**Background**

A young instrument company supplies laboratories that develop cell-culture media. These laboratories compare recipes side by side and need an automated parallel bioreactor system in which only the recipe differs between vessels. The first lines must reach users this year. It is a premium product: reliable results matter more than a low price.

**Goals**

- Eight independently controlled 1 litre vessels, each with at least 0.6 litre of working volume.
- Stirring up to 1500 rpm.
- Culture held at 20 to 50 °C in a 25 °C room.
- Sterile air at 0.5 to 3 L/min, with vessel pressure up to 0.5 bar.
- Four liquid feeds a vessel, each up to 100 mL/h with the delivered amount checked, from two bottles of at least 125 mL and two of at least 250 mL.
- pH, oxygen, temperature and foam measured, and samples taken without opening the vessel.
- The culture visible to the operator and to a camera.
- At least 50 litres of refrigerated sample storage, plus dry storage that takes 10 kg in one compartment.

**Constraints**

- The installed line is at most 3.6 m long, 0.95 m deep and 1.8 m high, and weighs at most 550 kg.
- It arrives on wheels through 900 mm doorways. Two people can lift one station, of at most 30 kg.
- The closed vessel is sterilised at 121 °C in a chamber with 400 mm of clear height.
- Supply is 220 V on 16 A circuits, with at most 600 W a station.
- It takes 12 x 120 mm probes with PG13.5 threads, and GL45 bottles.
- Broth gets spilt and is wiped up with disinfectant.
- Each station has its own stop control, and its electrics can be reached while it stands in place.
- Twenty lines are built a year by a sheet-metal and machining shop. There is no money for moulds or casting tools, and two fitters do the assembly.

# The design

## What eight cultures demand

Two 36 mm six-blade turbines with a power number of 5 take 2 × 5 × 1000 × 25³ × 0.036⁵ = 9.4 W at 1500 rpm, which is 0.06 N m. In 0.7 litre that is 13 W a litre, far more than cell cultures are stirred with. At 0.5 bar, the lid's 99 mm seal circle is lifted with 0.05 × π/4 × 99² = 385 N. Eight stations of 600 W draw 4800 / 220 = 22 A, more than one 16 A circuit gives.

| Choice | Taken | Rejected, and why |
|---|---|---|
| Line | two cabinets, four stations each | one bench: 22 A on one feed, and 3.2 m and 330 kg to wheel in one piece, even with its stations off |
| Station | self-contained tower | shared electronics in the cabinet: one fault stops several cultures |
| Stirring | motor on the lid, lifted off | magnet drive below: it needs the place of the heat path |
| Temperature | thermoelectric element under a metal cup | water jacket: eight pairs of hoses to part for every sterilising |

A tower is 220 mm wide on a 400 mm pitch, which leaves 180 mm for hands. Four fit a 1595 mm cabinet.

## A stirrer that comes apart for the autoclave

A 24 V servo motor drives the 8 mm shaft directly. It gives 0.32 N m rated and 0.95 N m peak against the 0.06 N m of fluid torque; seal drag comes on top. At peak torque, the shaft's 4 mm tang, its weakest section, sees about 950 / (0.25 × 8 × 4²) = 30 MPa.

Two 688 bearings stand 43 mm apart, and the lower turbine hangs 160 mm below them. Each newton of side force there puts (160 + 43) / 43 = 4.7 N on the lower bearing. Tip stiffness is 3EI / (160² × 203) = 22 N/mm. With about 50 g of effective mass, the first whirl lies near 105 Hz in air against 25 Hz running, an estimate still to be tested in broth.

The coupling's 4.2 mm socket drops over a 4 mm tang, and both are pointed so that they turn each other into line. One thumb screw holds the motor's lantern. Its 2.5 mm dog enters a hole in the column's neck and takes 0.95 N m / 9.6 mm = 99 N, or 20 MPa in shear.

A threaded collar grips under the glass flange through a PTFE cushion and draws the lid down on the rim. A carbon-on-ceramic seal closes the shaft, and a weep hole above it shows a leak.

## Getting heat through glass

The cup's pedestal passes through the deck to a 40 mm element, which a sprung, fan-cooled sink presses upward. With 64 W in the element, 40 W from the culture (stirring and a margin) and an estimated 0.25 K/W, the sink reaches 25 + 104 × 0.25 = 51 °C.

The glass and the air round it are the bottleneck. Floor and pad give about 0.9 K/W, the wall with its air gap as much, and both together 0.45. An element of this size and rating typically pumps 80 W or spans 67 K at most, and at 4 of its 6 A about 71 W or 60 K.

That sets the turbines' size. At 45 mm they would stir 29 W into the culture at full speed. The cup would have to stand 29 × 0.45 = 13 K below the broth, at about 7 °C for a 20 °C culture, and across 51 - 7 = 44 K the element pumps only 71 × (1 - 44 / 60) = 19 W. At 36 mm, 9.4 W of stirring and about 4 W of seal drag and room heat pass the glass, so the cup stands 13.4 × 0.45 = 6 K below, at 14 °C. The room adds about 5 W to the cup itself. Against these 18 W the element pumps 71 × (1 - 37 / 60) = 27 W across 37 K. The bought element's own curve and a run at full speed must confirm it.

## Feeds, air and the lid

A 0.5 mm bore on a 68 mm track delivers 0.196 × 68 = 13 µL a turn, so 100 mL/h needs about 125 rpm. The stepper runs to 290 rpm with 0.13 N m. Roller torque must be measured. A load cell under each bottle corrects the dose.

The 12 mm lid carries ten ports and a terminal for the foam probe's return. Air passes a float meter, a sterile filter and a non-return valve. Exhaust passes a cooled condenser and a second filter. Flow is set by hand. You asked for an automated system and put results before price, so this stays open: either you agree to it, or a mass-flow controller must take each meter's place, with its room to be worked out.

## Cabinets that roll and then stand

The frame is 40 x 40 x 2 tube, with a cross tube under each tower's centre line. Loaded, a cabinet weighs about 301 kg: 165 of its own, 100 of towers and 36 in the drawers. It rolls without its towers, and even if two diagonal castors carry those 201 kg alone, that is 101 kg each against 150 rated. Screw feet take over once it is in place.

The refrigerated drawer sits in the middle, with a dry drawer on each side.

## Made without moulds

| Pieces | Material | Process and what it asks |
|---|---|---|
| Frame | S235 tube | sawn and welded; rivet nuts set after coating |
| Cabinet and tower covers, shelf, panel and pump plates | DC01, 1.5 to 4 mm | laser, brake, roll; open corners where flanges meet |
| Tower floor, roof bow, castor plates, sill bars | S235, 4 to 10 mm | laser; the bow is bent, the others drilled, floor and castor plates also tapped |
| Electronics plate | galvanised DX51D | laser and brake |
| Fascias, air divider, guard rail | 5052 | laser; the divider is also folded, and the rail is bent flat bar |
| Cup, collar, lantern, coupling, pans, cooler block | 6061 | turned or milled |
| Heat sink | 6063 | sawn extrusion; its section may need a small die |
| Lid, column, shaft, turbines, dip tubes, baffles | 316 | turned, milled, bent or laser cut; TIG or laser welded |
| Bezel, plinth, cooler cover | PA12 | powder printed, so no mould |
| Cushion; light guide; air post; sink springs | PTFE; acrylic; 304; spring steel | turned; laser cut; turned; coiled |
| Boards | FR4 | etched and placed |

Motors, pump heads, seals, bearings, valves, probes, glass, refrigerators, slides and power supplies are bought.

## Leads and hoses

Each cabinet's rear panel carries a 16 A rail with breaker, a network switch and an air manifold. One grommet a tower passes cord, network lead and hose. Seven of the eight coded sockets on the tower's face take the vessel's leads and the motor's; one is spare. Service loops let base, electronics plate, hood and door stand clear while still connected.

## Built and repaired one tower at a time

The fitters complete the base, sleeve, electronics plate and hood separately, slide them onto the tower floor, and wire through the rear opening; only the signal board and servo drive are plugged in before their plate goes in. The cabinet is built apart. The vessel is closed with its lid, stood in the cup, and then takes its motor.

For repair, the rear door comes off 8 mm above the guard rail, with the tower in place. The line therefore needs an aisle behind it, which you have yet to confirm. Pump tubes are changed from the front.

## Verdicts

| Target | Verdict |
|---|---|
| Eight 1 L vessels, 0.6 L working | met: 0.7 L stands about 110 mm deep with the lid's fittings in it, 43 mm below the rim |
| 1500 rpm | torque met on paper; seal drag to be tested |
| 20 to 50 °C | to be tested; at 20 °C and full speed, an estimated 27 W of cooling stands against 18 W of heat |
| Air 0.5 to 3 L/min | meter covers 0.4 to 4; setting by hand is open; filter losses to be tested |
| 0.5 bar | missed with air flowing: the supply's relief valve opens at 0.5 bar, ahead of the inlet filter's loss; it and the lid's valve, also set at 0.5 bar, must open higher, at settings to be worked out from the air path's losses and the glass's strength; sealing to be tested |
| Four feeds, 100 mL/h | speed met; torque and dose to be tested |
| Bottles | met: two of 150 mL, two of 300 mL |
| Measuring, sampling | met: four probes and a self-sealing valve |
| Visible culture | met: slots in front of and behind the glass |
| Cold storage 50 L | met: 56 L |
| Dry storage 10 kg | met: slides rated 20 kg carry it with a drawer of about 6 kg |
| 3.6 x 0.95 x 1.8 m | met: 3.20 x 0.84 x 1.62 m with the towers' cords, but without the building's own feeds, which must bend within the 0.15 m of depth left behind their inlets |
| Line 550 kg, station 30 kg | both open: an estimated 25 kg a station and 530 kg a line leave the line 20 kg, or 2.5 kg a station, for the clamps and carriers still to come; to be weighed with them |
| 900 mm doorway | met: 800 mm without cords |
| Autoclave | height met: 326 mm, motor and cooler module off; 121 °C cycles to be tested |
| Probes and bottle necks | met: PG13.5 and GL45 |
| 220 V, 16 A, 600 W | 16 A open: a cabinet takes at most 2477 W, which is 11.3 A at a power factor of 1 but about 19 A at the 0.6 typical of uncorrected supplies, so they must be ordered with power-factor correction; 600 W met: a station's peak of 21 A × 24 V = 504 W takes 504 / 0.87 = 579 W through a supply ordered with at least 87 % efficiency |
| Spills | skirted pans and a sealed roof seam; to be tested; alcohol can craze the acrylic light guide, light bar and flow meter, so you must name your disinfectants, and these parts may need another plastic |
| Stop, access to electrics | stop met, but it is not an emergency stop; access partly met: from an aisle behind the line, the door opens on the controller board and power supply, but the signal board and servo drive sit in front of their plate and need the tower moved and its hood off; they must go, with the controller board behind them, on a carrier that draws out through the rear door on its leads, with its room to be worked out |
| Twenty a year, no moulds, two fitters | no mould or casting tool needed, but perhaps an extrusion die for the heat sink; assembly time to be tested |
| Premium cost | not costed |
| First lines this year | not shown: a schedule of the changes, tests and deliveries has to be worked out |

One danger and one trade-off remain. Towers stand loose on rubber pads, and about 245 N × 85 / 624 = 33 N sideways at the roof tips one, so they are lifted off before a cabinet is rolled. A knock in use can tip one on someone too, so each must be clamped to the worktop with a quick release; clamp and sheet have to be worked out for a person's push. The dry drawers open 315 mm of their 578 mm, which leaves the rear hard to reach.

The model that follows does not show these changes yet. Its release must wait for all four: the clamps because a falling tower can hurt someone, and the valves, the carrier and the corrected power supplies because you asked for what they give. It also waits for your answers on hand-set air, the aisle and the disinfectants.

design.py (build123d, millimetres) builds the pieces and their assembly, and ends with product, the parts list, where each made piece names the folder of its shop programs. Its other words: bodies: what moves as one, the first standing still; joins: how the copies of a body hold; joints: a tree, each at 0 in the pose drawn; cables: drawn only; order: each copy with the way it comes from, and how far; show: about six seconds of the product at work; carries: the load of its use; yearly: how many are made in a year; spec: the ratings, loads, sizes and flows of such a product; drives: what moves each axis. Part 1 of 5:

FILE: design.py
"""Eight-station parallel bioreactor: two wheeled cabinets, each with four towers that stir, warm, gas and feed a 1 litre vessel."""

import math

from build123d import *


# ---------------------------------------------------------------- the line
CABINET_L, CABINET_GAP, WORKTOP_Z = 1595, 10, 750
TOWERS_EACH, TOWER_PITCH, TOWER_Y = 4, 400, 100
LEAN = 8  # every front leans back by this angle
SHEET, SHEET_THICK, BEND_R = 1.5, 2, 2
GRIP, STRETCH = 0.08, 0.6  # by which a plug, and a rubber sleeve, is tight on its seat
CLINCH = {3: (4.2, 6.3, 1.5), 4: (5.4, 7.9, 2)}  # self-clinching nuts: hole, body, height
RIVET_HOLE, RIVET_SEAT = 6, 7  # M4 rivet nut; its reduced head is drawn flush into the countersink
CLEAR = {3: 3.4, 4: 4.5, 5: 5.5, 8: 9, 12: 13.5}  # clearance holes
PITCH = {3: 0.5, 4: 0.7, 5: 0.8, 8: 1.25, 12: 1.75}  # coarse threads
G1_8, G1_8_PITCH = 9.73, 0.907  # pipe thread G1/8

# ---------------------------------------------------------------- cabinet: x from its middle, z from the floor
HALF = CABINET_L / 2
TUBE, TUBE_WALL = 40, 2
SILL_X, SILL_Z, SILL_FRONT, SILL_ACCESS_D, SILL_BAR = 600, 100, -72, 15, (30, 60, 8)
RAIL_L, FRAME_FRONT, FRAME_REAR = 1550, 70, 698
POST_X, TOP_CROSS_X = (380, 755), (200, 600, 755)
RAIL_Y = (FRAME_FRONT + TUBE / 2, FRAME_REAR - TUBE / 2)
POST_Z0, POST_Z1 = SILL_Z + 2 * TUBE, WORKTOP_Z - SHEET_THICK - TUBE
CROSS_L = FRAME_REAR - FRAME_FRONT - 2 * TUBE
BOTTOM_Z, FRONT_Y, CORNER_R, NOSE_R = SILL_Z - SHEET, -90, 100, 75
FLOOR_FRONT, BAND_Y, EDGE_DEEP = -48, 620, 14
SEAM_Z, SEAM, DRAWER_TOP_Z, NOSE_Z = 434, 6, 630, 661
FRAME_DEEP, FRAME_SCREW_Z, OPENING_Z = 25, (396, 690), (452, 620)
HEM_R, HEM_L = 0.75, 8  # a hem leaves 20.5 for the fingers behind each drawer front
FRONT_SCREW_X, TOP_SCREW_X, TOP_SCREW_Y, LOWER_SCREW_Z, LOWER_SCREW_Y = (450, 690), (200, 570), 28, 420, -59
WORKTOP_SCREW_Z, SERVICE_Z, SERVICE_SCREW_Z, COVER_SCREW_Z = 695, (560, 679), (580, 660), (220, 520)
END_VENT = dict(rows=8, lengths=(50, 56, 60, 60, 56, 50), width=6.5, step=90, rise=9, y=30, z=688)
GUARD_W, GUARD_T, GUARD_H, GUARD_R, GUARD_X, GUARD_SCREW_Y = 80, 10, 80, 45, 789, (635, 680)
GUARD_SLOT = 6.5  # takes up the scatter of the bent rail's span
MIDDLE_W, EAR_W, LIGHT_BAR_H, LIGHT_BAR_DEEP, LIGHT_LEAD_X = 766, 12, 12, 15, -430
SLIDE_L, SLIDE_H, SLIDE_T, SLIDE_WALL, SLIDE_Y, SLIDE_Z, DRAWER_TRAVEL = 450, 35, 10, 1.2, 90, 535, 315
SLIDE_SCREWS, BOX_SCREWS, BOX_Z = (37, 421), (35, 415), (460, 610)
BOX_X, BOX_W = sum(POST_X) / 2, POST_X[1] - POST_X[0] - TUBE - 2 * SLIDE_T
FRIDGE_W, FRIDGE_Z, FRIDGE_H, FRIDGE_DOOR_Y, FRIDGE_SCREW_X, BRACKET_SCREW_X = 700, 440, 210, 40, 330, 200
CASTOR_X, CASTOR_Y, CASTOR_H, CASTOR_TRAIL, WHEEL_D, CASTOR_HOLES = 570, (0, 630), 88.5, 18, 75, (52, 72)
FOOT_X, CASTOR_PLATE_X, CASTOR_PLATE_W, CASTOR_BOLT_Y = 662, (525, 698), 94, 14
GROMMET_DX, GROMMET_Z, GROMMET_D, SERVICE_UNIT_Z, SERVICE_INLET_D = -70, 590, 40, 640, 24
BOND_X, BOND_SERVICE_Z, BOND_FLOOR_Y, BOND_TOP_Y = 430, 620, 610, 25  # earth studs
BREAKER_X, BREAKER_SIZE = 130, (72, 32)  # the power rail's switch and breaker stand out through the service panel
SERVICES = {"Power rail": dict(x=0, span=560, high=44, deep=44, ports=7, step=72, port=(24, 17), breaker=True),
            "Network switch": dict(x=-567, span=200, high=44, deep=30, ports=4, step=30, port=(12, 9)),
            "Air manifold": dict(x=567, span=140, high=30, deep=30, ports=4, step=30, port=(7, 7))}

# ---------------------------------------------------------------- tower: x from its middle, y from its front, z from the worktop
TOWER_W, TOWER_DEPTH, TOWER_R, LIP_X = 220, 515, 14, 82
UNDER_Z, DECK_Z, ROOF_Z = 40, 196, 624
BEZEL_T, PANEL_Y, HOOD_Y, GUIDE_T = 10, 224, 405, 5
FLOOR_T, FLOOR_W, FLOOR_Y = 4, 190, (24, 512)
FLOOR_TOP = UNDER_Z + SHEET + FLOOR_T
TOWER_FEET = [(x, y) for x in (-72, 72) for y in (67, 421)]
FOOT_PAD_D, FOOT_PAD_T = 30, 2
HOOD_SEAM, SEAM_SEAL_T, SEAM_SEAL_FOOT = 2, 3, 8  # a cellular rubber profile is squeezed by a third between sleeve and hood
DOOR_W, DOOR_Z, DOOR_LAP = 208, (88, 560), 15  # the door to the electrics comes off above the guard rail
DOOR_SCREWS = [(x, z) for x in (-97, 97) for z in (96, 324, 552)]
LIP_SCREW_X, LIP_SCREW_Y = 89, {"shell": (60, 190), "sleeve": (260, 380), "hood": (495,)}
BEZEL_H, GLASS_SIZE, GLASS_V, BEZEL_SCREWS = 158, (214, 139), 86, [(-40, 34), (40, 34)]
SHELL_VENT = dict(rows=12, lengths=(17,) * 7, width=3, step=24, rise=6, y=44, z=178)
PLATE_T, FASCIA_T, FASCIA_W = 3, 2, 214
FASCIA_V = (169, 384, 586)  # up the leaning panel: lower edge, seam, upper edge
SOCKETS = [(u, 538 - 36.5 * k) for u in (-79, -43) for k in range(4)]
PUMPS = [(u, v) for v in (530, 438) for u in (35, 79)]
NEMA_S, NEMA_L, NEMA_P, NEMA_PILOT, NEMA_PILOT_H = 42.3, 34, 31, 22, 2  # NEMA 17 face
HEAD_W, HEAD_H, HEAD_TOP, HEAD_BODY, HEAD_DEEP = 32, 46, 15, 20, 24
HEAD_SCREWS, PUMP_PLATE_SCREWS = ([(-u, -25.5), (u, -25.5)] for u in (6, 16))
ROLLERS, ROLLER_D, ROLLER_R, ROLLER_GAP = 6, 5, 7.5, 1.7  # the tube's two 1 mm walls are squeezed by 15 %
TRACK_R = ROLLER_R + ROLLER_D / 2 + ROLLER_GAP
UNIONS, GAUGE_AT, METER_AT, WINDOW_AT, VALVE_AT = [(55, 364), (81, 364)], (67, 323), (68, 193), (0, 243), (-76, 220)
METER_SLOT, WINDOW_SIZE, KNOB_D = (13, 95), (26, 94), 22
METER_SCREWS, WINDOW_SCREWS = [(0, -20), (0, 102)], [(-18, 0), (18, 0)]
BUTTON_AT, BUTTON_D, SPARE_AT, SPARE_D = (330, 578), 25, (332, 543), 8
BUTTON_THREAD, BUTTON_DEEP, BUTTON_LEAD_DEEP = 19, 8, 6.5  # it lies flat beside a pump's motor, and its lead leaves sideways
PUMP_PLATE_W, PUMP_PLATE_V, PUMP_PLATE_T, RELIEF_AT = 43, (-31, 21.5), 4, (68, 348)
BOTTLES = {"Small": dict(y=355, d=60, h=110, shoulder=11), "Large": dict(y=438, d=70, h=147, shoulder=20)}  # h with the cap
CAP_D, CAP_H, CAP_T, CAP_RIBS, CAP_PORT_X, NECK_D, NECK_H, NECK_THREAD, NECK_THREAD_L = 54, 20, 3, 16, 5, 40, 11, 45, 16  # GL45
BOTTLE_X, PAN_D, CELL_D, CELL_H, SHELF_Z = 45, 76, 20, 12, 600
PAN_Z = SHELF_Z + SHEET_THICK + CELL_H
ROOF_HOLE_D, UPSTAND_BORE, UPSTAND_H = 24, 18, 4  # a rubber collar stands round each pan's boss, under the pan's skirt
POST_Y, POST_D, POST_H, REGULATOR_Z = 500, 20, 158, 803
BOW_T, BOW_W, BOW_LEG = 4, 25.5, 42
CARRIER_Y, CARRIER_W, CARRIER_TOP, CARRIER_SCREW_X, SHELF_SCREW_Z = 455, 176, 590, 60, 555
CARRIER_FOOT_Y, REAR_SCREW_Z = CARRIER_Y + 14, CARRIER_TOP - 14
BOARD_SIZE, BOARD_T, BOARD_Z, STANDOFF_L = (150, 170), 1.6, 425, 10
BOARD_HOLES = [(u, v) for u in (-69, 69) for v in (-79, -7, 79)] + [(0, -65)]
SUPPLY_AT, SUPPLY_SIZE, SUPPLY_HOLES = (25, 185), (124, 225, 41), (50, 150)
DRIVE_AT, DRIVE_W, DRIVE_DEEP, DRIVE_HOLES, STRIP_X, STRIP_H = (45, 400), 56, 30, 120, 18, 6
SIGNAL_AT, SIGNAL_SIZE = (-42, 400), (84, 140)
SIGNAL_HOLES = [(u, v) for u in (-36, 36) for v in (-64, 0, 64)]
EARTH_AT, BOND_AT, PANEL_BOND_AT, DECK_BOND_AT = (-60, 80), (-70, 250), (-30, 160), (-55, 192)  # earth studs: the inlet's own, the plate's, the sleeve's, the shell's
HOOD_BOND_AT, DOOR_BOND_AT = (-98, 345), (-70, 345)
INLET_AT, NETWORK_AT, SHELF_HOLE_Y = (-70, 150), (-62, 215), 395
SUPPLY_TERMINALS, TERMINAL_PITCH, TERMINAL_V, TERMINAL_H, SUPPLY_FAN_V = 9, 9.5, 104, 23, -40
BOARD_PLUGS = {  # across and up the board, from its middle
    **{f"pump {k + 1}": (-66, 58 - 26 * k) for k in range(4)}, "stop": (-66, -46),
    "cooler": (66, 62), "signals": (66, 44), "display": (66, 24), "light": (66, 6), "fan": (66, -20),
    "supply": (-38, -77), "servo": (0, -77), "element": (44, -77)}
SIGNAL_PLUGS = {
    "pH": (-24, 56), "oxygen": (24, 56), "foam": (-28, 13), "temperature": (-28, -13), "bus": (-19, -63), "drive": (20, -63),
    **{f"cell {k + 1}": (24, 8 - 16 * k) for k in range(4)}}
BLOCK_PITCH = 5.08

# ---------------------------------------------------------------- thermal unit
VESSEL_Y, PLINTH_W, PLINTH_H = 123, 146, 16
CUP_Z = DECK_Z + PLINTH_H
CUP_D, CUP_H, CUP_FLOOR, CUP_SLOT_W, CUP_SLOT_Z = 119, 96, 15, 32, 28
CUP_PAD_D, CUP_PAD_T = 76, 1  # leads heat from the glass's flat bottom
PLINTH_RING_D, PLINTH_CORD, PLINTH_GROOVE_W, PLINTH_GROOVE_DEEP = 110, 3, 4, 2.3  # O-rings keep spills and dew out of the base
PEDESTAL_D, PEDESTAL_H, CUP_SCREW_PITCH, SINK_SCREW_X = 66, 22, 68, 26
TEC_S, TEC_T, CUT_OUT_T = 40, 4, 3.5
# The sink has 0.26 m2 and about 0.25 K/W: the element's 64 W at 4 A and 40 W from the culture bring it to 51 C in a room of 25
SINK_L, SINK_W, SINK_H, SINK_BASE, SINK_WALL, SINK_FOOT = 180, 120, 54, 10, 2.5, 6
FINS, FIN_T, FIN_PITCH, SPRING_LANE = 7, 1.2, 5.5, 11  # on each side of the springs
FIN_Y = [(SPRING_LANE + FIN_T) / 2 + k * FIN_PITCH for k in range(FINS)]
SINK_TOP = CUP_Z - PEDESTAL_H - TEC_T
SPRING_D, SPRING_WIRE, SPRING_FITTED, SPRING_FREE = 9, 1.6, 14, 17
FAN_S, FAN_T, FAN_P, FAN_BORE, FAN_HUB = 120, 38, 105, 115.6, 54
DUCT_T, DUCT_Y, DUCT_HOLE_AT, DUCT_HOLE_D = 1, (29, 222), (-20, 150), 20
DUCT_Z = SINK_TOP - SINK_H - FAN_T

# ---------------------------------------------------------------- vessel and stirrer: z from the glass rim
GLASS_D, GLASS_H, GLASS_WALL, FLANGE_D, FLANGE_H = 100, 157, 3.5, 105, 6  # ordered with its outside ground to 100 +0/-0.2, which the cup's bore needs
CUSHION_BORE, COLLAR_BORE = GLASS_D + 1, GLASS_D + 1.2
RIM_Z = CUP_Z + CUP_FLOOR + CUP_PAD_T + GLASS_H
LID_THREAD, LID_T, SPIGOT_H, RECESS_D = 108, 12, 8, 85
COLLAR_D, COLLAR_Z, FLUTES, FLUTE_D, FLUTE_DEEP = 114, (-23, 9), 12, 16, 0.8
PG_D, PG_PITCH, PG_CORE, PROBE_HOLE, PROBE_SEAT_Z, PG_FROM_Z = 20.4, 1.41, 19, 12.3, 2, 4.2  # PG13.5 probe port with a ledge for the O-ring
SMALL_PORTS, SMALL_SEAT_D, RING_SEAT = ("foam", "temperature", "sparger", "sample", "relief"), 11.8, 1.2  # M8, each on a 1.5 O-ring
PORTS = {"pH": (32, 247), "oxygen": (32, 128), "foam": (34, 190), "temperature": (36, 162), "condenser": (36, 77),
         "sparger": (38, 35), "feed": (30, 355), "sample": (38, 325), "septum": (31, 295), "relief": (38, 214), "return": (45, 177)}  # radius, angle
RETURN_D, RETURN_DEEP = 3, 7  # tapped for a terminal: the lid is the foam probe's counter-electrode
FOAM_TIP_Z = -15  # clear of the broth when it swells with air at full speed, and under the feed needles
BAFFLES, BAFFLE_W, BAFFLE_L, BAFFLE_TURN = 4, 10, 140, 20
DIP_D, DIP_WALL, SPARGER_Z, SPARGER_R, SPARGER_BEND, SPARGER_ARC, SPARGER_HOLES, TUBE_TOP = 4, 1, -143, 16, 12, 180, 6, 30
SAMPLE_L, CONDENSER_D, CONDENSER_WALL, CONDENSER_L, NEEDLE_D, NEEDLE_L, NEEDLE_R = 170, 10, 1.5, 146, 3, 38, 4.5
CONDENSER_THREAD, CONDENSER_TAPPED = 8, 9  # M8 x 1 for the exhaust filter
SHAFT_D, SHAFT_Z, TANG_W, TANG_H, TANG_SLOT = 8, (-130, 114), 4, 20, 4.2
SOCKET_L, SOCKET_R = 11, 2  # the coupling's socket; its round ends pass the tang's corners by 0.1
POINT_ANGLE = 60  # the tang and the coupling's nose are pointed, so that they turn each other into line as the motor is lowered
POINT_SLOPE = math.tan(math.radians(POINT_ANGLE / 2))
SEAL_Z, SEAL_COLLAR_H, SEAL_FLOOR, COLUMN_THROAT = -12, 6, 6, 10  # the seal's seat bears on a shoulder 1.8 wide
WEEP_D, WEEP_Z = 2.5, 15  # what passes the seal runs out on the lid, where it is seen
BEARING_D, BEARING_W, BEARING_Z, CLIP_T, RING_T, LIP_SEAL_H = 16, 5, (35, 78), 0.7, 0.9, 5  # 688 bearings
COLUMN_D, COLUMN_THREAD, COLUMN_NECK, COLUMN_SEAT_Z, COLUMN_TOP, COLUMN_FLATS = 24, 22, 20, 85, 105, 27
TURBINE_D, TURBINE_Z, BLADES, BLADE_L, BLADE_H, BLADE_T, DISC_D, HUB_D, HUB_TOP, HUB_SCREW_Z = 36, (-123, -78), 6, 9, 7, 1.5, 27, 14, 12.5, 8.5  # larger turbines would stir in more heat than the element can pump
COUPLING_D, COUPLING_Z, COUPLING_SCREW_Z, COUPLING_NOSE_D, COUPLING_NOSE_L = 18, (95, 137), 128, 14, 17
LANTERN_D, LANTERN_SCREW_Z, MOTOR_Z, MOTOR_TURN = 28, 91, 145, 22
DOG_D, DOG_L, NECK_HOLES, NECK_HOLE_D = 2.5, 2, 6, 2.7  # the thumb screw's dog enters one hole and takes the motor's torque; the others drain the neck
MOTOR_S, MOTOR_L, MOTOR_PILOT, MOTOR_PCD, MOTOR_FLANGE = 40, 90, 30, 46, 6  # 40 servo flange
COOLER_W, COOLER_H, COOLER_Z, COOLER_R = 30, 95, 49, 5
COOLER_FRONT, COOLER_FACE, COOLER_REAR = -7.5, 9, 34  # y from the condenser's axis; the block ends at the face, where the cover begins
COOLER_SLIT_W, COOLER_SLIT_H, COOLER_NOTCH_Y, COOLER_NOTCH_Z = 3, 68, 25.6, (10, 55)
COOLER_WALL, COOLER_SET_Z, COOLER_THREAD, COOLER_LEAD_Z = 1.6, 80, 8, 87
COOLER_SCREWS, COOLER_COVER_SCREWS = ([(-x, 18), (x, 47)] for x in (9, -9))
COOLER_SINK_W, COOLER_SINK_Z, COOLER_BASE, COOLER_FINS = 26, (6, 84), 6, 11  # about 2.5 K/W: 7 W and the 3 W pumped warm the fins by 25 K
COOLER_FAN_S, COOLER_FAN_T, COOLER_FAN_Z = 25, 7, 71
COOLER_POST_Y = COOLER_NOTCH_Y - COOLER_WALL

# Turned outlines as (diameter, z), from below.
CUP_OUT = [(PEDESTAL_D - 1, -PEDESTAL_H), (PEDESTAL_D, 0.5 - PEDESTAL_H), (PEDESTAL_D, 0), (CUP_D, 0), (CUP_D, CUP_H - 0.5), (CUP_D - 1, CUP_H)]
CUP_IN = [(0, CUP_FLOOR), (GLASS_D + 0.5, CUP_FLOOR), (GLASS_D + 0.5, CUP_H - 1), (GLASS_D + 2.5, CUP_H)]
COLLAR_OUT = [(COLLAR_D - 1, COLLAR_Z[0]), (COLLAR_D, COLLAR_Z[0] + 0.5), (COLLAR_D, COLLAR_Z[1] - 0.8), (COLLAR_D - 1.6, COLLAR_Z[1])]
COLLAR_IN = [(COLLAR_BORE, COLLAR_Z[0]), (COLLAR_BORE, -FLANGE_H - 1), (LID_THREAD + 0.4, -FLANGE_H - 1), (LID_THREAD + 0.4, -3), (LID_THREAD, -3), (LID_THREAD, COLLAR_Z[1])]
SPIGOT_D = GLASS_D - 2 * GLASS_WALL - 2.2
LID_GROOVE_D, LID_GROOVE_W, LID_GROOVE_DEEP = 99, 3.2, 1.9  # a 2.5 O-ring on the glass's ground rim
LID_RING_BORE, LID_RING_CORD = 94, 2.5  # stretched onto the groove's inner wall, so that it stays in the lifted lid
LID_OUT = [(SPIGOT_D - 1.6, -SPIGOT_H), (SPIGOT_D, 0.8 - SPIGOT_H), (SPIGOT_D, 0), (LID_THREAD - 2, 0), (LID_THREAD, 1), (LID_THREAD, 8), (LID_THREAD - 2, 9), (102, 9), (102, LID_T - 0.5), (101, LID_T)]
LID_IN = [(RECESS_D, -SPIGOT_H), (RECESS_D, 0), (COLUMN_THREAD, 0), (COLUMN_THREAD, LID_T - 1.6), (25.5, LID_T - 1.6), (25.5, LID_T)]
COLUMN_RELIEF = (19.6, LID_T - 3, LID_T)
COLUMN_OUT = [(COLUMN_THREAD - 2, 1), (COLUMN_THREAD, 2), (COLUMN_THREAD, LID_T), (30, LID_T), (30, LID_T + 6), (COLUMN_D, LID_T + 6), (COLUMN_D, COLUMN_SEAT_Z),
              (COLUMN_NECK - 0.05, COLUMN_SEAT_Z), (COLUMN_NECK - 0.05, COLUMN_TOP - 0.8), (COLUMN_NECK - 1.65, COLUMN_TOP)]
COLUMN_GROOVE = (16.8, BEARING_Z[1] + BEARING_W, BEARING_Z[1] + BEARING_W + 1)
NECK_GROOVE = (COLUMN_NECK - 0.8, LANTERN_SCREW_Z - 2.1, LANTERN_SCREW_Z + 2.1)
COLUMN_IN = [(BEARING_D + 0.6, 1), (BEARING_D, 1.3), (BEARING_D, SEAL_FLOOR), (COLUMN_THROAT, SEAL_FLOOR), (COLUMN_THROAT, 19.4), (13.5, 20), (13.5, BEARING_Z[0]),
             (BEARING_D, BEARING_Z[0]), (BEARING_D, COLUMN_TOP - 0.5), (BEARING_D + 1, COLUMN_TOP)]
SPACER_L, SPACER_D, SPACER_BORE = BEARING_Z[1] - BEARING_Z[0] - BEARING_W, BEARING_D - 0.1, 13.5
SHAFT_OUT = [(SHAFT_D - 1.6, SHAFT_Z[0]), (SHAFT_D, SHAFT_Z[0] + 1.5), (SHAFT_D, SHAFT_Z[1] - 0.5), (SHAFT_D - 1, SHAFT_Z[1])]
SHAFT_GROOVES = [(6, BEARING_Z[0] - CLIP_T - 0.05, BEARING_Z[0]), (6, BEARING_Z[1] + BEARING_W, BEARING_Z[1] + BEARING_W + CLIP_T + 0.05)]
LANTERN_OUT = [(LANTERN_D - 1, COLUMN_SEAT_Z), (LANTERN_D, COLUMN_SEAT_Z + 0.5), (LANTERN_D, MOTOR_Z - MOTOR_FLANGE), (53, MOTOR_Z - MOTOR_FLANGE), (53, MOTOR_Z)]
LANTERN_IN = [(COLUMN_NECK + 0.6, COLUMN_SEAT_Z), (COLUMN_NECK, COLUMN_SEAT_Z + 0.3), (COLUMN_NECK, MOTOR_Z - 3), (MOTOR_PILOT, MOTOR_Z - 3), (MOTOR_PILOT, MOTOR_Z - 0.4), (MOTOR_PILOT + 0.8, MOTOR_Z)]
FEED_RELIEF = (13.6, LID_T - 3, LID_T)
FEED_OUT = [(14, 1), (16, 2), (16, LID_T), (21, LID_T), (21, LID_T + 7.5), (20, LID_T + 8)]
SEPTUM_Z, SEPTUM_T, SEPTUM_TOP, SEPTUM_FLATS, SEPTUM_FLATS_Z = 3, 3, 28, 13, 21  # the flats stand above the neighbouring hexagons
SEPTUM_RELIEF = (10.4, LID_T - 1, LID_T + 1)
SEPTUM_OUT = [(10.6, SEPTUM_Z + SEPTUM_T - 0.5), (12, SEPTUM_Z + SEPTUM_T + 0.2), (12, LID_T + 1), (15, LID_T + 1), (15, SEPTUM_TOP - 0.5), (14, SEPTUM_TOP)]
PAN_FLOOR, PAN_SKIRT_Z, PAN_SKIRT_BORE, PAN_BOSS_D = ROOF_Z + UPSTAND_H + 3 - PAN_Z, ROOF_Z + 1.5 - PAN_Z, PAN_D - 4, 14
PAN_OUT = [(PAN_BOSS_D - 1, 0), (PAN_BOSS_D, 0.5), (PAN_BOSS_D, PAN_FLOOR - 2), (PAN_SKIRT_BORE, PAN_FLOOR - 2), (PAN_SKIRT_BORE, PAN_SKIRT_Z), (PAN_D, PAN_SKIRT_Z),
           (PAN_D, PAN_FLOOR + 1.5), (PAN_D - 1, PAN_FLOOR + 2)]
PAN_IN = [(0, PAN_FLOOR), (PAN_D - 5, PAN_FLOOR), (PAN_D - 5, PAN_FLOOR + 2)]
POST_PORT_CORE, POST_PORT_DEEP = 8.8, 8
POST_BORE, POST_RELIEFS = 8, [(14.4, -1.5, 0), (14.4, POST_H, POST_H + 1.5)]
POST_OUT = [(14.6, -10), (16, -9.3), (16, 0), (POST_D, 0), (POST_D, POST_H), (16, POST_H), (16, POST_H + 8.3), (14.6, POST_H + 9)]

# ---------------------------------------------------------------- frames and helpers
SIN, COS, TAN = (f(math.radians(LEAN)) for f in (math.sin, math.cos, math.tan))
LOW = (Align.CENTER, Align.CENTER, Align.MIN)
HIGH = (Align.CENTER, Align.CENTER, Align.MAX)
SIDES = (-1, 1)


def leaning(y, z):
    """A front's plane: u to the right, v up the slope, its normal toward the operator."""
    return Plane((0, y, z), (1, 0, 0), (0, -COS, SIN))


FRONT, FACE, PANEL, HOOD = leaning(FRONT_Y, BOTTOM_Z), leaning(BEZEL_T, UNDER_Z), leaning(PANEL_Y, UNDER_Z), leaning(HOOD_Y, UNDER_Z)


def front_y(z, deep=0):
    """Where the cabinet's front is at height z, or a plane that deep behind it."""
    return FRONT_Y + (z - BOTTOM_Z) * TAN + deep / COS


def front_v(z):
    return (z - BOTTOM_Z) / COS


def polar(r, angle):
    return r * math.cos(math.radians(angle)), r * math.sin(math.radians(angle))


def grid(a, b, at=(0, 0)):
    return [(at[0] + i * a / 2, at[1] + j * b / 2) for i in SIDES for j in SIDES]


def both(xs):
    return [s * x for s in SIDES for x in xs]


def about(centres, offsets):
    return [(u + a, v + b) for u, v in centres for a, b in offsets]


def slot_field(rows, lengths, width, step, rise, y, z):
    """Staggered vent slots in a side wall, as a sketch in y and z."""
    with BuildSketch() as field:
        for k, length in enumerate(lengths):
            with Locations(*[(y + lengths[0] / 2 + (k + row % 2 / 2) * step - row * rise * TAN, z - row * rise) for row in range(rows)]):
                SlotOverall(length, width)
    return field.sketch


def folded(path, t, radii=None):
    """The section of a folded sheet: it lies to the left of the path, and has these inside radii at the corners."""
    path = [Vector(*p) for p in path]
    ways = [(b - a).normalized() for a, b in zip(path, path[1:])]
    left = [Vector(-w.Y, w.X) for w in ways]
    turns = [a.cross(b).Z for a, b in zip(ways, ways[1:])]
    radii = radii or [BEND_R] * len(turns)
    other = [path[0] + left[0] * t, *(p + (a + b) * (t / (1 + a.dot(b))) for p, a, b in zip(path[1:], left, left[1:])), path[-1] + left[-1] * t]
    with BuildSketch() as section:
        Polygon(*[(p.X, p.Y) for p in path + other[::-1]], align=None)
        for near, far, turn, r in zip(path[1:], other[1:], turns, radii):
            for corner, radius in ((near, r + t * (turn > 0)), (far, r + t * (turn < 0))):
                fillet(section.vertices().sort_by_distance(corner)[0], radius)
    return section.sketch


def prism(plane, sketch, start, end):
    """The sketch, laid on the plane and drawn out from start to end along its normal."""
    with BuildPart() as solid:
        with BuildSketch(plane.offset(start)):
            add(sketch)
        extrude(amount=end - start, dir=plane.z_dir)
    return solid.part


def along_x(sketch, x0, x1):
    return prism(Plane.YZ, sketch, x0, x1)


def along_y(sketch, y0, y1):
    return prism(Plane.XZ, sketch, -y1, -y0)


def turned(outside, inside=None, grooves=(), inner_grooves=()):
    """A solid of revolution about z from its outside and its bore, with grooves (diameter, from, to)."""
    if not inside:
        inside = [(0, outside[0][1]), (0, outside[-1][1])]
    elif inside[0][1] > outside[0][1]:
        inside = [(0, outside[0][1]), *inside]
    with BuildPart() as solid:
        with BuildSketch(Plane.XZ):
            Polygon(*[(d / 2, z) for d, z in outside + inside[::-1]], align=None)
            for d, z0, z1 in grooves:
                with Locations((d / 2, z0)):
                    Rectangle(10, z1 - z0, align=Align.MIN, mode=Mode.SUBTRACT)
            for d, z0, z1 in inner_grooves:
                with Locations((0, z0)):
                    Rectangle(d / 2, z1 - z0, align=Align.MIN, mode=Mode.SUBTRACT)
        revolve(axis=Axis.Z)
    return solid.part


def rod(d, z0, z1, bore=0):
    return turned([(d, z0), (d, z1)], [(bore, z0), (bore, z1)])


def hexagon(flats, z0, z1):
    with BuildPart() as solid:
        with BuildSketch(Plane.XY.offset(z0)):
            RegularPolygon(flats / 2, 6, major_radius=False)
        extrude(amount=z1 - z0)
    return solid.part


def block(x, y, z):
    """A box between two values on each axis."""
    return Solid.make_box(x[1] - x[0], y[1] - y[0], z[1] - z[0], Plane((x[0], y[0], z[0])))


def bore(plane, points, d, start, end):
    """Takes round holes out of the part that is being built."""
    add([Solid.make_cylinder(d / 2, end - start, Plane(plane.from_local_coords((u, v, start)), z_dir=plane.z_dir)) for u, v in points], mode=Mode.SUBTRACT)


def tapped(plane, points, d, mouth, deep):
    """Blind tapped holes that enter against the plane's normal: the thread, and three pitches of core hole under it."""
    bore(plane, points, d, mouth - deep, mouth)
    bore(plane, points, d - PITCH[d], mouth - deep - 3 * PITCH[d], mouth)


BACK = Plane((0, 0, 0), (1, 0, 0), (0, -1, 0))  # u is x, v is z, and the normal is -y
UNDER = Plane((0, 0, 0), (1, 0, 0), (0, 0, -1))


# ================================================================ cabinet, made pieces
WALL = (TUBE / 2 - TUBE_WALL - 1, TUBE / 2)  # through the wall that the plane's normal points to


def frame_tube(length, rivets=(), holes=()):
    """40 x 40 x 2 tube along z from 0, with rivet nuts at these distances; other holes are (plane, points, diameter, from, to)."""
    with BuildPart() as tube:
        with BuildSketch():
            RectangleRounded(TUBE, TUBE, 2 * TUBE_WALL)
            RectangleRounded(TUBE - 2 * TUBE_WALL, TUBE - 2 * TUBE_WALL, TUBE_WALL, mode=Mode.SUBTRACT)
        extrude(amount=length)
        for z in rivets:
            bore(BACK, [(0, z)], RIVET_HOLE, *WALL)
            with Locations(BACK.location * Pos(0, z, TUBE / 2)):
                Cone(0, RIVET_SEAT / 2, RIVET_SEAT / 2, align=HIGH, mode=Mode.SUBTRACT)
        for hole in holes:
            bore(*hole)
    return tube.part


SILL_BOLTS = [y + dy - SILL_FRONT for y in CASTOR_Y for dy in both([CASTOR_BOLT_Y])]
POST_HOLES = {"front": [z - POST_Z0 for z in FRAME_SCREW_Z], "rear": [z - POST_Z0 for z in (*COVER_SCREW_Z, *SERVICE_SCREW_Z, WORKTOP_SCREW_Z)]}
CROSS_HOLES = [SLIDE_Y + s - FRAME_FRONT - TUBE for s in SLIDE_SCREWS]
BEARER_L = 2 * POST_X[0] - TUBE
BEARER_HOLES = [BEARER_L / 2 + x for x in both([FRIDGE_SCREW_X])]


def make_sill_bar():
    """Lies in the sill and spreads a castor plate's two screws over its lower wall."""
    with BuildPart() as bar:
        with BuildSketch():
            RectangleRounded(*SILL_BAR[:2], 3)
            with Locations(*[(0, y) for y in both([CASTOR_BOLT_Y])]):
                Circle(CLEAR[8] / 2, mode=Mode.SUBTRACT)
        extrude(amount=SILL_BAR[2])
    return bar.part


def make_sill():
    """The heads of the castor plates' screws pass through its upper wall."""
    bolts = [(0, z) for z in SILL_BOLTS]
    return frame_tube(FRAME_REAR - SILL_FRONT, [LOWER_SCREW_Y - SILL_FRONT], [(BACK, bolts, CLEAR[8], *WALL), (BACK, bolts, SILL_ACCESS_D, -TUBE, 0)])


def make_long_rail():
    return frame_tube(RAIL_L)


def make_front_post():
    return frame_tube(POST_Z1 - POST_Z0, POST_HOLES["front"])


def make_rear_post():
    return frame_tube(POST_Z1 - POST_Z0, POST_HOLES["rear"])


def make_cross_tube():
    """Carries a drawer slide; under the worktop its two holes only vent the welds."""
    return frame_tube(CROSS_L, CROSS_HOLES)


def make_fridge_bearer():
    return frame_tube(BEARER_L, BEARER_HOLES)


def make_cabinet_floor():
    with BuildPart() as floor:
        add(block((CORNER_R - HALF, HALF - CORNER_R), (FLOOR_FRONT, FRAME_REAR), (BOTTOM_Z, SILL_Z)))
        bore(Plane.XY, [(x, SILL_FRONT + y) for x in both([SILL_X]) for y in SILL_BOLTS], CLEAR[8], 0, SILL_Z)
        bore(Plane.XY, [(x, y) for x in both([FOOT_X]) for y in CASTOR_Y], 16, 0, SILL_Z)
        bore(Plane.XY, [p for x in both([CASTOR_X]) for y in CASTOR_Y for p in grid(*CASTOR_HOLES, (x, y))], 11, 0, SILL_Z)
        bore(Plane.XY, [(BOND_X, BOND_FLOOR_Y)], 4, 0, SILL_Z)
    return floor.part


def side_outline(deep, rear, bottom):
    """The cabinet seen from its end, that deep inside the front, nose and top."""
    top = WORKTOP_Z - deep
    with BuildSketch() as outline:
        Polygon((front_y(bottom, deep), bottom), (rear, bottom), (rear, top), (front_y(top, deep), top), align=None)
        fillet(outline.vertices().sort_by_distance((front_y(top, deep), top, 0))[0], NOSE_R - deep)
    return outline.sketch


def make_right_end_panel():
    inset, roll_top = EDGE_DEEP + 1, BOTTOM_Z + CORNER_R
    top, flange_y = WORKTOP_Z - inset, (FRAME_FRONT + TUBE + 5, BAND_Y - 10)
    skin = [(HALF - CORNER_R - 0.01, BOTTOM_Z), (HALF, BOTTOM_Z), (HALF, top)]
    with BuildPart() as panel:
        add(along_y(folded([*skin, (RAIL_L / 2, top)], SHEET, [CORNER_R - SHEET, BEND_R]), FRONT_Y, BAND_Y))
        with BuildSketch(Plane.YZ) as keep:
            add(side_outline(inset, BAND_Y, 0))
            Polygon((front_y(0, SHEET + 0.3), 0), (0, 0), (0, roll_top + 2), (front_y(roll_top + 2, SHEET + 0.3), roll_top + 2), align=None)
            for y0, y1 in ((0, flange_y[0]), (flange_y[1], BAND_Y)):  # the welding flange ends short of both edges
                with Locations((y0, top - BEND_R - SHEET - 1)):
                    Rectangle(y1 - y0, 10, align=Align.MIN, mode=Mode.SUBTRACT)
            add(slot_field(**END_VENT), mode=Mode.SUBTRACT)
        extrude(amount=HALF, mode=Mode.INTERSECT)
    return panel.part


def make_left_end_panel():
    with BuildPart() as panel:
        add(mirror(make_right_end_panel(), Plane.YZ, mode=Mode.PRIVATE))
    return panel.part


def make_rear_band():
    half = (FRAME_REAR - BAND_Y) / 2
    return along_y(folded([(HALF - CORNER_R - 0.01, BOTTOM_Z), (HALF, BOTTOM_Z), (HALF, WORKTOP_Z - SHEET_THICK - BEND_R)], SHEET, [CORNER_R - SHEET]), -half, half)


def make_castor_plate():
    with BuildPart() as plate:
        with BuildSketch(Plane.XY.offset(CASTOR_H)):
            with Locations((sum(CASTOR_PLATE_X) / 2, 0)):
                RectangleRounded(CASTOR_PLATE_X[1] - CASTOR_PLATE_X[0], CASTOR_PLATE_W, 6)
            with Locations(*grid(*CASTOR_HOLES, (CASTOR_X, 0)), *[(SILL_X, y) for y in both([CASTOR_BOLT_Y])]):
                Circle(4, mode=Mode.SUBTRACT)
            with Locations((FOOT_X, 0)):
                Circle(6, mode=Mode.SUBTRACT)
        extrude(amount=BOTTOM_Z - CASTOR_H)
    return plate.part


def make_worktop():
    rear = FRAME_REAR + SHEET_THICK
    path = [(rear, SERVICE_Z[1] + 1), (rear, WORKTOP_Z), (front_y(WORKTOP_Z), WORKTOP_Z), (front_y(NOSE_Z), NOSE_Z), (TOP_SCREW_Y + 12, NOSE_Z)]
    with BuildPart() as top:
        add(along_x(folded(path, SHEET_THICK, [BEND_R, NOSE_R - SHEET_THICK, BEND_R]), -HALF, HALF))
        for s in SIDES:  # the return flange passes the end panels
            add(block(sorted((s * (HALF - 4), s * HALF)), (-50, 50), (NOSE_Z - 1, NOSE_Z + 5.5)), mode=Mode.SUBTRACT)
        bore(Plane.XY, [(x, TOP_SCREW_Y) for x in both(TOP_SCREW_X)], CLINCH[4][0], NOSE_Z, NOSE_Z + SHEET_THICK)
        bore(Plane.XY, [(BOND_X, BOND_TOP_Y)], 4, NOSE_Z, NOSE_Z + SHEET_THICK)
        with BuildSketch(Plane.XY.offset(WORKTOP_Z)):
            with Locations(*[(x, y) for x in both([GUARD_X]) for y in GUARD_SCREW_Y]):
                SlotOverall(GUARD_SLOT, CLEAR[4])
        extrude(amount=-SHEET_THICK, mode=Mode.SUBTRACT)
        bore(BACK, [(x, WORKTOP_SCREW_Z) for x in both(POST_X)], CLEAR[4], -rear, -FRAME_REAR)
    return top.part


def make_worktop_rim():
    """Closes the worktop's end, so that it shows as a thick slab."""
    with BuildPart() as rim:
        with BuildSketch(Plane.YZ):
            add(side_outline(SHEET_THICK, BAND_Y - 0.5, NOSE_Z + 5.5))
            add(side_outline(EDGE_DEEP + 0.5, BAND_Y, 0), mode=Mode.SUBTRACT)
        extrude(amount=SHEET_THICK)
    return rim.part


def make_guard_rail():
    x, top = GUARD_X + GUARD_T / 2, GUARD_H
    with BuildPart() as rail:
        add(along_y(folded([(x, 0), (x, top), (-x, top), (-x, 0)], GUARD_T, [GUARD_R - GUARD_T / 2] * 2), BAND_Y, BAND_Y + GUARD_W))
        tapped(UNDER, [(x, -y) for x in both([GUARD_X]) for y in GUARD_SCREW_Y], 4, 0, 10)
    return rail.part


LIGHT_BAR_V = front_v(NOSE_Z) - LIGHT_BAR_H / 2 - 1


def make_front_frame():
    """The red recess behind the drawer fronts."""
    path = [(FRAME_FRONT - SHEET, FRAME_SCREW_Z[1] + 10), (FRAME_FRONT - SHEET, NOSE_Z), (front_y(NOSE_Z, FRAME_DEEP), NOSE_Z),
            (front_y(SEAM_Z, FRAME_DEEP), SEAM_Z), (FRAME_FRONT - SHEET, SEAM_Z), (FRAME_FRONT - SHEET, FRAME_SCREW_Z[0] - 10)]
    v0, v1 = (front_v(z) + FRAME_DEEP * TAN for z in OPENING_Z)
    with BuildPart() as frame:
        add(along_x(folded(path, SHEET), 2.5 - HALF, HALF - 2.5))
        with BuildSketch(FRONT.offset(-FRAME_DEEP)):
            for x, width in ((0, FRIDGE_W - 30), *((x, BOX_W + 2 * SLIDE_T + 2) for x in both([BOX_X]))):
                with Locations((x, (v0 + v1) / 2)):
                    RectangleRounded(width, v1 - v0, 3)
        extrude(amount=-SHEET, mode=Mode.SUBTRACT)
        bore(BACK, [(x, z) for x in both(POST_X) for z in FRAME_SCREW_Z] + [(x, LOWER_SCREW_Z) for x in both(FRONT_SCREW_X)], CLEAR[4], -FRAME_FRONT, SHEET - FRAME_FRONT)
        bore(Plane.XY, [(x, TOP_SCREW_Y) for x in both(TOP_SCREW_X)], CLEAR[4], NOSE_Z - SHEET, NOSE_Z)
        bore(Plane.XY, [(x, TOP_SCREW_Y) for x in both(TOP_SCREW_X)], 16, SEAM_Z, SEAM_Z + SHEET)  # for the driver
        bore(FRONT, [(LIGHT_LEAD_X, LIGHT_BAR_V - 3)], 5, -FRAME_DEEP - SHEET, -FRAME_DEEP)
    return frame.part


def side_flanges(x0, x1, v0, v1, ends=(True, True)):
    """A strip of a cabinet front with its ends folded back."""
    path = [(x0, -EDGE_DEEP)] * ends[0] + [(x0, 0), (x1, 0)] + [(x1, -EDGE_DEEP)] * ends[1]
    return prism(Plane(FRONT.origin, (1, 0, 0), -FRONT.y_dir), folded(path[::-1], SHEET), -v1, -v0)


NOTCH = BEND_R + SHEET + 0.5  # left open where two flanges meet


def make_lower_panel():
    v_round, v_top, hook = CORNER_R + 4, front_v(SEAM_Z) - NOTCH, FRAME_FRONT - SHEET
    with BuildPart() as panel:
        with BuildSketch(FRONT) as face:
            with Locations((0, NOTCH + 0.5)):
                Rectangle(CABINET_L, v_round - NOTCH - 0.5, align=(Align.CENTER, Align.MIN))
            fillet(face.vertices().group_by(Axis.Y)[0], CORNER_R - NOTCH)
            with Locations(*[(x, v_round) for x in both([HALF])]):
                Rectangle(2 * NOTCH + 1, 3, mode=Mode.SUBTRACT)  # bend reliefs
        extrude(amount=-SHEET)
        add(side_flanges(-HALF, HALF, v_round, v_top))
        top = [(hook, LOWER_SCREW_Z - 10), (hook, SEAM_Z), (front_y(SEAM_Z), SEAM_Z), (front_y(SEAM_Z - 30), SEAM_Z - 30)]
        add(along_x(folded(top, SHEET), NOTCH - HALF, HALF - NOTCH))
        foot = [(front_y(BOTTOM_Z + 30), BOTTOM_Z + 30), (FRONT_Y, BOTTOM_Z), (FLOOR_FRONT - 2, BOTTOM_Z)]
        add(along_x(folded(foot, SHEET), CORNER_R + 2 - HALF, HALF - CORNER_R - 2))
        bore(BACK, [(x, LOWER_SCREW_Z) for x in both(FRONT_SCREW_X)], CLINCH[4][0], -hook, SHEET - hook)
        bore(Plane.XY, [(x, LOWER_SCREW_Y) for x in both([SILL_X])], CLEAR[4], BOTTOM_Z, SILL_Z)
    return panel.part


def drawer_front(x0, x1, ear=False):
    """Fingers reach behind its hemmed top edge; the ear closes that recess at the cabinet's end."""
    z0, curl = SEAM_Z + SEAM, HEM_R + SHEET
    v1 = front_v(DRAWER_TOP_Z) - curl
    edge = [(front_y(z0 + 30), z0 + 30), (front_y(z0), z0), (front_y(z0) + EDGE_DEEP, z0)]
    with BuildSketch() as hem:
        Circle(curl)
        Circle(HEM_R, mode=Mode.SUBTRACT)
        split(bisect_by=Plane.YZ)
        with Locations((0, -curl)):
            Rectangle(HEM_L, SHEET, align=(Align.MAX, Align.MIN))
    with BuildPart() as front:
        add(side_flanges(x0, x1, front_v(z0) + NOTCH + 0.5, v1))
        add(along_x(folded(edge, SHEET), x0 + NOTCH, x1 - NOTCH))
        add(prism(Plane(FRONT.from_local_coords((0, v1, -curl)), FRONT.y_dir, (1, 0, 0)), hem.sketch, x0 + NOTCH + 1, x1 - (EAR_W + 2 if ear else NOTCH + 1)))
        if ear:
            add(side_flanges(x1 - EAR_W, x1, v1, front_v(NOSE_Z) - 2, (False, True)))
    return front.part


def make_right_front():
    return drawer_front(MIDDLE_W / 2 + SEAM, HALF, ear=True)


def make_left_front():
    with BuildPart() as front:
        add(mirror(make_right_front(), Plane.YZ, mode=Mode.PRIVATE))
    return front.part


def make_middle_front():
    return drawer_front(-MIDDLE_W / 2, MIDDLE_W / 2)


def make_drawer_box():
    (z0, z1), half, rear = BOX_Z, BOX_W / 2, SLIDE_Y + SLIDE_L
    with BuildPart() as box:
        add(along_y(folded([(-half, z1), (-half, z0), (half, z0), (half, z1)], SHEET), front_y(z0, SHEET) + NOTCH + 0.5, rear - NOTCH))
        with BuildSketch(Plane.YZ):  # the sides follow the leaning front
            Polygon((FRONT_Y, z0 + NOTCH), (front_y(z0, SHEET) + NOTCH + 0.5, z0 + NOTCH), (front_y(z1, 2 * SHEET + 0.5), z1), (FRONT_Y, z1), align=None)
        extrude(amount=half, both=True, mode=Mode.SUBTRACT)
        add(along_x(folded([(front_y(z1, SHEET), z1), (front_y(z0, SHEET), z0), (rear, z0), (rear, z1)], SHEET), NOTCH - half, half - NOTCH))
        bore(Plane.YZ, [(SLIDE_Y + y, SLIDE_Z) for y in BOX_SCREWS], CLINCH[4][0], -half, half)
    return box.part


def make_fridge_bracket():
    """Ties the middle front to the refrigerator's drawer."""
    z0, z1, half = SLIDE_Z - 50, SLIDE_Z + 50, BRACKET_SCREW_X + 30
    with BuildPart() as bracket:
        add(along_x(folded([(front_y(z0 + SHEET, SHEET), z0), (FRIDGE_DOOR_Y, z0), (FRIDGE_DOOR_Y, z1), (front_y(z1, SHEET), z1)], SHEET), -half, half))
        bore(BACK, [(x, SLIDE_Z) for x in both([BRACKET_SCREW_X])], CLINCH[4][0], -FRIDGE_DOOR_Y, SHEET - FRIDGE_DOOR_Y)
    return bracket.part


TOWER_X = [(k - (TOWERS_EACH - 1) / 2) * TOWER_PITCH for k in range(TOWERS_EACH)]
GROMMET_X = [x + GROMMET_DX for x in TOWER_X]
SERVICE_SCREWS = [(unit["x"] + s * unit["span"] / 2, SERVICE_UNIT_Z) for unit in SERVICES.values() for s in SIDES]


def make_service_panel():
    with BuildPart() as panel:
        with BuildSketch(BACK.offset(-FRAME_REAR)):
            with Locations((0, sum(SERVICE_Z) / 2)):
                RectangleRounded(CABINET_L, SERVICE_Z[1] - SERVICE_Z[0], 2)
            with Locations(*[(x, z) for x in both(POST_X) for z in SERVICE_SCREW_Z], *SERVICE_SCREWS):
                Circle(CLEAR[4] / 2, mode=Mode.SUBTRACT)
            with Locations(*[(x, GROMMET_Z) for x in GROMMET_X]):
                Circle(GROMMET_D / 2, mode=Mode.SUBTRACT)
            with Locations((BOND_X, BOND_SERVICE_Z)):
                Circle(2, mode=Mode.SUBTRACT)
            with Locations(*[(unit["x"], SERVICE_UNIT_Z) for unit in SERVICES.values()]):
                Circle(SERVICE_INLET_D / 2 + 0.5, mode=Mode.SUBTRACT)
            with Locations((SERVICES["Power rail"]["x"] + BREAKER_X, SERVICE_UNIT_Z)):
                RectangleRounded(BREAKER_SIZE[0] + 1.5, BREAKER_SIZE[1] + 1.5, 1, mode=Mode.SUBTRACT)
        extrude(amount=-SHEET)
    return panel.part


def make_rear_cover():
    """The same flat piece serves both ends, turned over. Its slots let out the refrigerator's heat."""
    with BuildPart() as cover:
        with BuildSketch(BACK) as outline:
            with Locations((1, BOTTOM_Z)):
                Rectangle(HALF - 1, SERVICE_Z[0] - 1 - BOTTOM_Z, align=Align.MIN)
            fillet(outline.vertices().sort_by_distance((HALF, BOTTOM_Z, 0))[0], CORNER_R)
            with Locations(*[(x, z) for x in POST_X for z in COVER_SCREW_Z]):
                Circle(CLEAR[4] / 2, mode=Mode.SUBTRACT)
            with Locations((180, 495)):
                with GridLocations(75, 12, 4, 8):
                    SlotOverall(60, 5, mode=Mode.SUBTRACT)
        extrude(amount=SHEET / 2, both=True)
    return cover.part


# ================================================================ tower housing, made pieces
def wrap(top, screws, y0=0, y1=TOWER_DEPTH):
    """A cover rolled round the tower from lip to lip, with its screw holes."""
    x = TOWER_W / 2
    path = [(LIP_X, UNDER_Z), (x, UNDER_Z), (x, top), (-x, top), (-x, UNDER_Z), (-LIP_X, UNDER_Z)]
    with BuildPart() as cover:
        add(along_y(folded(path, SHEET, [TOWER_R - SHEET] * 4), y0, y1))
        bore(Plane.XY, [(x, y) for x in both([LIP_SCREW_X]) for y in LIP_SCREW_Y[screws]], CLEAR[3], UNDER_Z, UNDER_Z + SHEET)
    return cover.part

CUP_SCREWS = grid(CUP_SCREW_PITCH, CUP_SCREW_PITCH)
BOTTLE_PLACES = [(x, size["y"]) for size in BOTTLES.values() for x in both([BOTTLE_X])]
CARRIER_FEET = [(x, CARRIER_FOOT_Y) for x in both([CARRIER_SCREW_X])]
LIP_SCREWS = [(x, y) for ys in LIP_SCREW_Y.values() for y in ys for x in both([LIP_SCREW_X])]


def make_tower_floor():
    with BuildPart() as floor:
        with BuildSketch(Plane.XY.offset(UNDER_Z + SHEET)):
            with Locations((0, sum(FLOOR_Y) / 2)):
                RectangleRounded(FLOOR_W, FLOOR_Y[1] - FLOOR_Y[0], 3)
            for points, d in ((TOWER_FEET, 8), (LIP_SCREWS, 3), (BEZEL_SCREWS + CARRIER_FEET, CLEAR[3]), ([RELIEF_AT], 12.2)):
                with Locations(*points):
                    Circle(d / 2, mode=Mode.SUBTRACT)
            with Locations((0, VESSEL_Y + 10), (0, 340)):  # air inlets for the fan and the electrics
                with GridLocations(0, 14, 1, 10):
                    SlotOverall(110, 8, mode=Mode.SUBTRACT)
        extrude(amount=FLOOR_T)
    return floor.part


def make_base_shell():
    with BuildPart() as shell:
        add(wrap(DECK_Z, "shell"))
        split(bisect_by=FACE, keep=Keep.BOTTOM)
        split(bisect_by=PANEL.offset(GUIDE_T + 0.3), keep=Keep.TOP)
        add(along_x(slot_field(**SHELL_VENT), -TOWER_W, TOWER_W), mode=Mode.SUBTRACT)
        bore(Plane.XY, [(0, VESSEL_Y)], PEDESTAL_D + 8, DECK_Z - SHEET, DECK_Z)
        bore(Plane.XY, about([(0, VESSEL_Y)], CUP_SCREWS), CLEAR[4], DECK_Z - SHEET, DECK_Z)
        bore(Plane.XY, [DECK_BOND_AT], 4, DECK_Z - SHEET, DECK_Z)
    return shell.part


def make_sleeve():
    with BuildPart() as sleeve:
        add(wrap(ROOF_Z, "sleeve"))
        split(bisect_by=PANEL, keep=Keep.BOTTOM)
        split(bisect_by=HOOD.offset(HOOD_SEAM), keep=Keep.TOP)
        bore(Plane.XY, BOTTLE_PLACES, ROOF_HOLE_D, ROOF_Z - SHEET, ROOF_Z)
        bore(Plane.YZ, [BUTTON_AT], BUTTON_THREAD + 0.2, 0, TOWER_W)
        bore(Plane.YZ, [SPARE_AT], SPARE_D, 0, TOWER_W)
    return sleeve.part


def make_hood():
    with BuildPart() as hood:
        add(wrap(ROOF_Z, "hood"))
        split(bisect_by=HOOD, keep=Keep.BOTTOM)
        bore(Plane.XY, [(0, POST_Y)], 16.2, ROOF_Z - SHEET, ROOF_Z)
    return hood.part


def make_roof_bow():
    """Carries the air post's bending down into the hood's sides."""
    x, top, rear = TOWER_W / 2 - SHEET, ROOF_Z - SHEET, TOWER_DEPTH - SHEET
    with BuildPart() as bow:
        add(along_y(folded([(x, top - BOW_LEG), (x, top), (-x, top), (-x, top - BOW_LEG)], BOW_T, [TOWER_R - SHEET - BOW_T + 0.5] * 2), rear - BOW_W, rear))
        bore(Plane.XY, [(0, POST_Y)], 16.2, top - BOW_T, top)
    return bow.part


def make_rear_panel():
    """The frame of the door. The tower's back is."""
    with BuildPart() as panel:
        with BuildSketch(BACK.offset(-TOWER_DEPTH)):
            with Locations((0, (UNDER_Z + ROOF_Z) / 2)):
                RectangleRounded(TOWER_W - 2 * SHEET, ROOF_Z - UNDER_Z - 2 * SHEET, TOWER_R - SHEET)
            with Locations((0, sum(DOOR_Z) / 2)):
                RectangleRounded(DOOR_W - 2 * DOOR_LAP, DOOR_Z[1] - DOOR_Z[0] - 2 * DOOR_LAP, 6, mode=Mode.SUBTRACT)
            for points, d in (([HOOD_BOND_AT], 4), (DOOR_SCREWS, CLINCH[3][0]), ([(x, REAR_SCREW_Z) for x in both([CARRIER_SCREW_X])], CLEAR[3])):
                with Locations(*points):
                    Circle(d / 2, mode=Mode.SUBTRACT)
        extrude(amount=SHEET)
    return panel.part


DOOR_Y = TOWER_DEPTH + SHEET


def make_rear_door():
    with BuildPart() as door:
        with BuildSketch(BACK.offset(-DOOR_Y)):
            with Locations((0, sum(DOOR_Z) / 2)):
                RectangleRounded(DOOR_W, DOOR_Z[1] - DOOR_Z[0], 5)
            with Locations(INLET_AT):
                Rectangle(27.5, 47.5, mode=Mode.SUBTRACT)  # IEC C14 inlet with switch
            for points, d in (([NETWORK_AT], 20.2), ([DOOR_BOND_AT], 4), (DOOR_SCREWS, CLEAR[3])):
                with Locations(*points):
                    Circle(d / 2, mode=Mode.SUBTRACT)
            with Locations((SUPPLY_AT[0], SUPPLY_AT[1] + SUPPLY_FAN_V), (0, 505)):
                with GridLocations(55, 9, 2, 8):
                    SlotOverall(45, 3, mode=Mode.SUBTRACT)
        extrude(amount=SHEET)
    return door.part


MOTOR_SCREWS = grid(NEMA_P, NEMA_P)
INSTRUMENT_SCREWS = about([METER_AT], METER_SCREWS) + about([WINDOW_AT], WINDOW_SCREWS)
SUNK_SCREWS = INSTRUMENT_SCREWS + about(PUMPS, PUMP_PLATE_SCREWS)
SUNK_D = 6.72  # ISO 10642 M3


def instrument_holes():
    """The openings that the panel plate and the pale fascia share."""
    with BuildSketch() as holes:
        for points, d in ((UNIONS + [VALVE_AT], 12.2), ([GAUGE_AT], 40.4), ([METER_AT], KNOB_D + 1)):
            with Locations(*points):
                Circle(d / 2)
        with Locations((METER_AT[0], METER_AT[1] + METER_SLOT[1] / 2)):
            SlotOverall(METER_SLOT[1], METER_SLOT[0], rotation=90)
        with Locations(WINDOW_AT):
            SlotOverall(WINDOW_SIZE[1], WINDOW_SIZE[0], rotation=90)
    return holes.sketch


def make_panel_plate():
    """Carries the pumps and instruments behind the fascias."""
    v0, v1 = (FLOOR_TOP + 1 - UNDER_Z) / COS, (ROOF_Z - SHEET - UNDER_Z) / COS
    with BuildPart() as plate:
        with BuildSketch(PANEL):
            with Locations((0, (v0 + v1) / 2)):
                RectangleRounded(TOWER_W - 2 * SHEET, v1 - v0, TOWER_R - 1)
            add(instrument_holes(), mode=Mode.SUBTRACT)
            for points, d in ((SOCKETS, 16.2), (PUMPS, NEMA_PILOT + 1), (SUNK_SCREWS + about(PUMPS, HEAD_SCREWS), CLEAR[3]), ([PANEL_BOND_AT], 4)):
                with Locations(*points):
                    Circle(d / 2, mode=Mode.SUBTRACT)
            for at, size in (((0, 75), (170, 110)), ((-35, 345), (110, 70))):  # cable way and lightening window
                with Locations(at):
                    RectangleRounded(*size, 12, mode=Mode.SUBTRACT)
        extrude(amount=-PLATE_T)
        with Locations(*[PANEL.location * Pos(*p) for p in SUNK_SCREWS]):
            Cone(0, SUNK_D / 2, SUNK_D / 2, align=HIGH, mode=Mode.SUBTRACT)
    return plate.part


def make_pump_plate():
    """Carries a pump's motor on two screws of its own. One reamed bore takes the motor's pilot and the head's spigot."""
    with BuildPart() as plate:
        with BuildSketch():
            with Locations((0, sum(PUMP_PLATE_V) / 2)):
                RectangleRounded(PUMP_PLATE_W, PUMP_PLATE_V[1] - PUMP_PLATE_V[0], 3)
            for points, d in (([(0, 0)], NEMA_PILOT), (MOTOR_SCREWS, CLEAR[3]), (HEAD_SCREWS + PUMP_PLATE_SCREWS, 3)):
                with Locations(*points):
                    Circle(d / 2, mode=Mode.SUBTRACT)
        extrude(amount=-PUMP_PLATE_T)
        with Locations(*MOTOR_SCREWS):
            Cone(0, SUNK_D / 2, SUNK_D / 2, align=HIGH, mode=Mode.SUBTRACT)
    return plate.part


def fascia(v0, v1, round_end, radius):
    with BuildSketch() as outline:
        with Locations((0, (v0 + v1) / 2)):
            Rectangle(FASCIA_W, v1 - v0)
        fillet(outline.vertices().group_by(Axis.Y)[round_end], radius)
    return outline.sketch


def make_dark_fascia():
    with BuildPart() as panel:
        with BuildSketch(PANEL):
            add(fascia(*FASCIA_V[1:], -1, 12))
            for points, d in ((SOCKETS, 16.2), (PUMPS, NEMA_PILOT + 1), (about(PUMPS, HEAD_SCREWS), CLEAR[3])):
                with Locations(*points):
                    Circle(d / 2, mode=Mode.SUBTRACT)
        extrude(amount=FASCIA_T)
    return panel.part
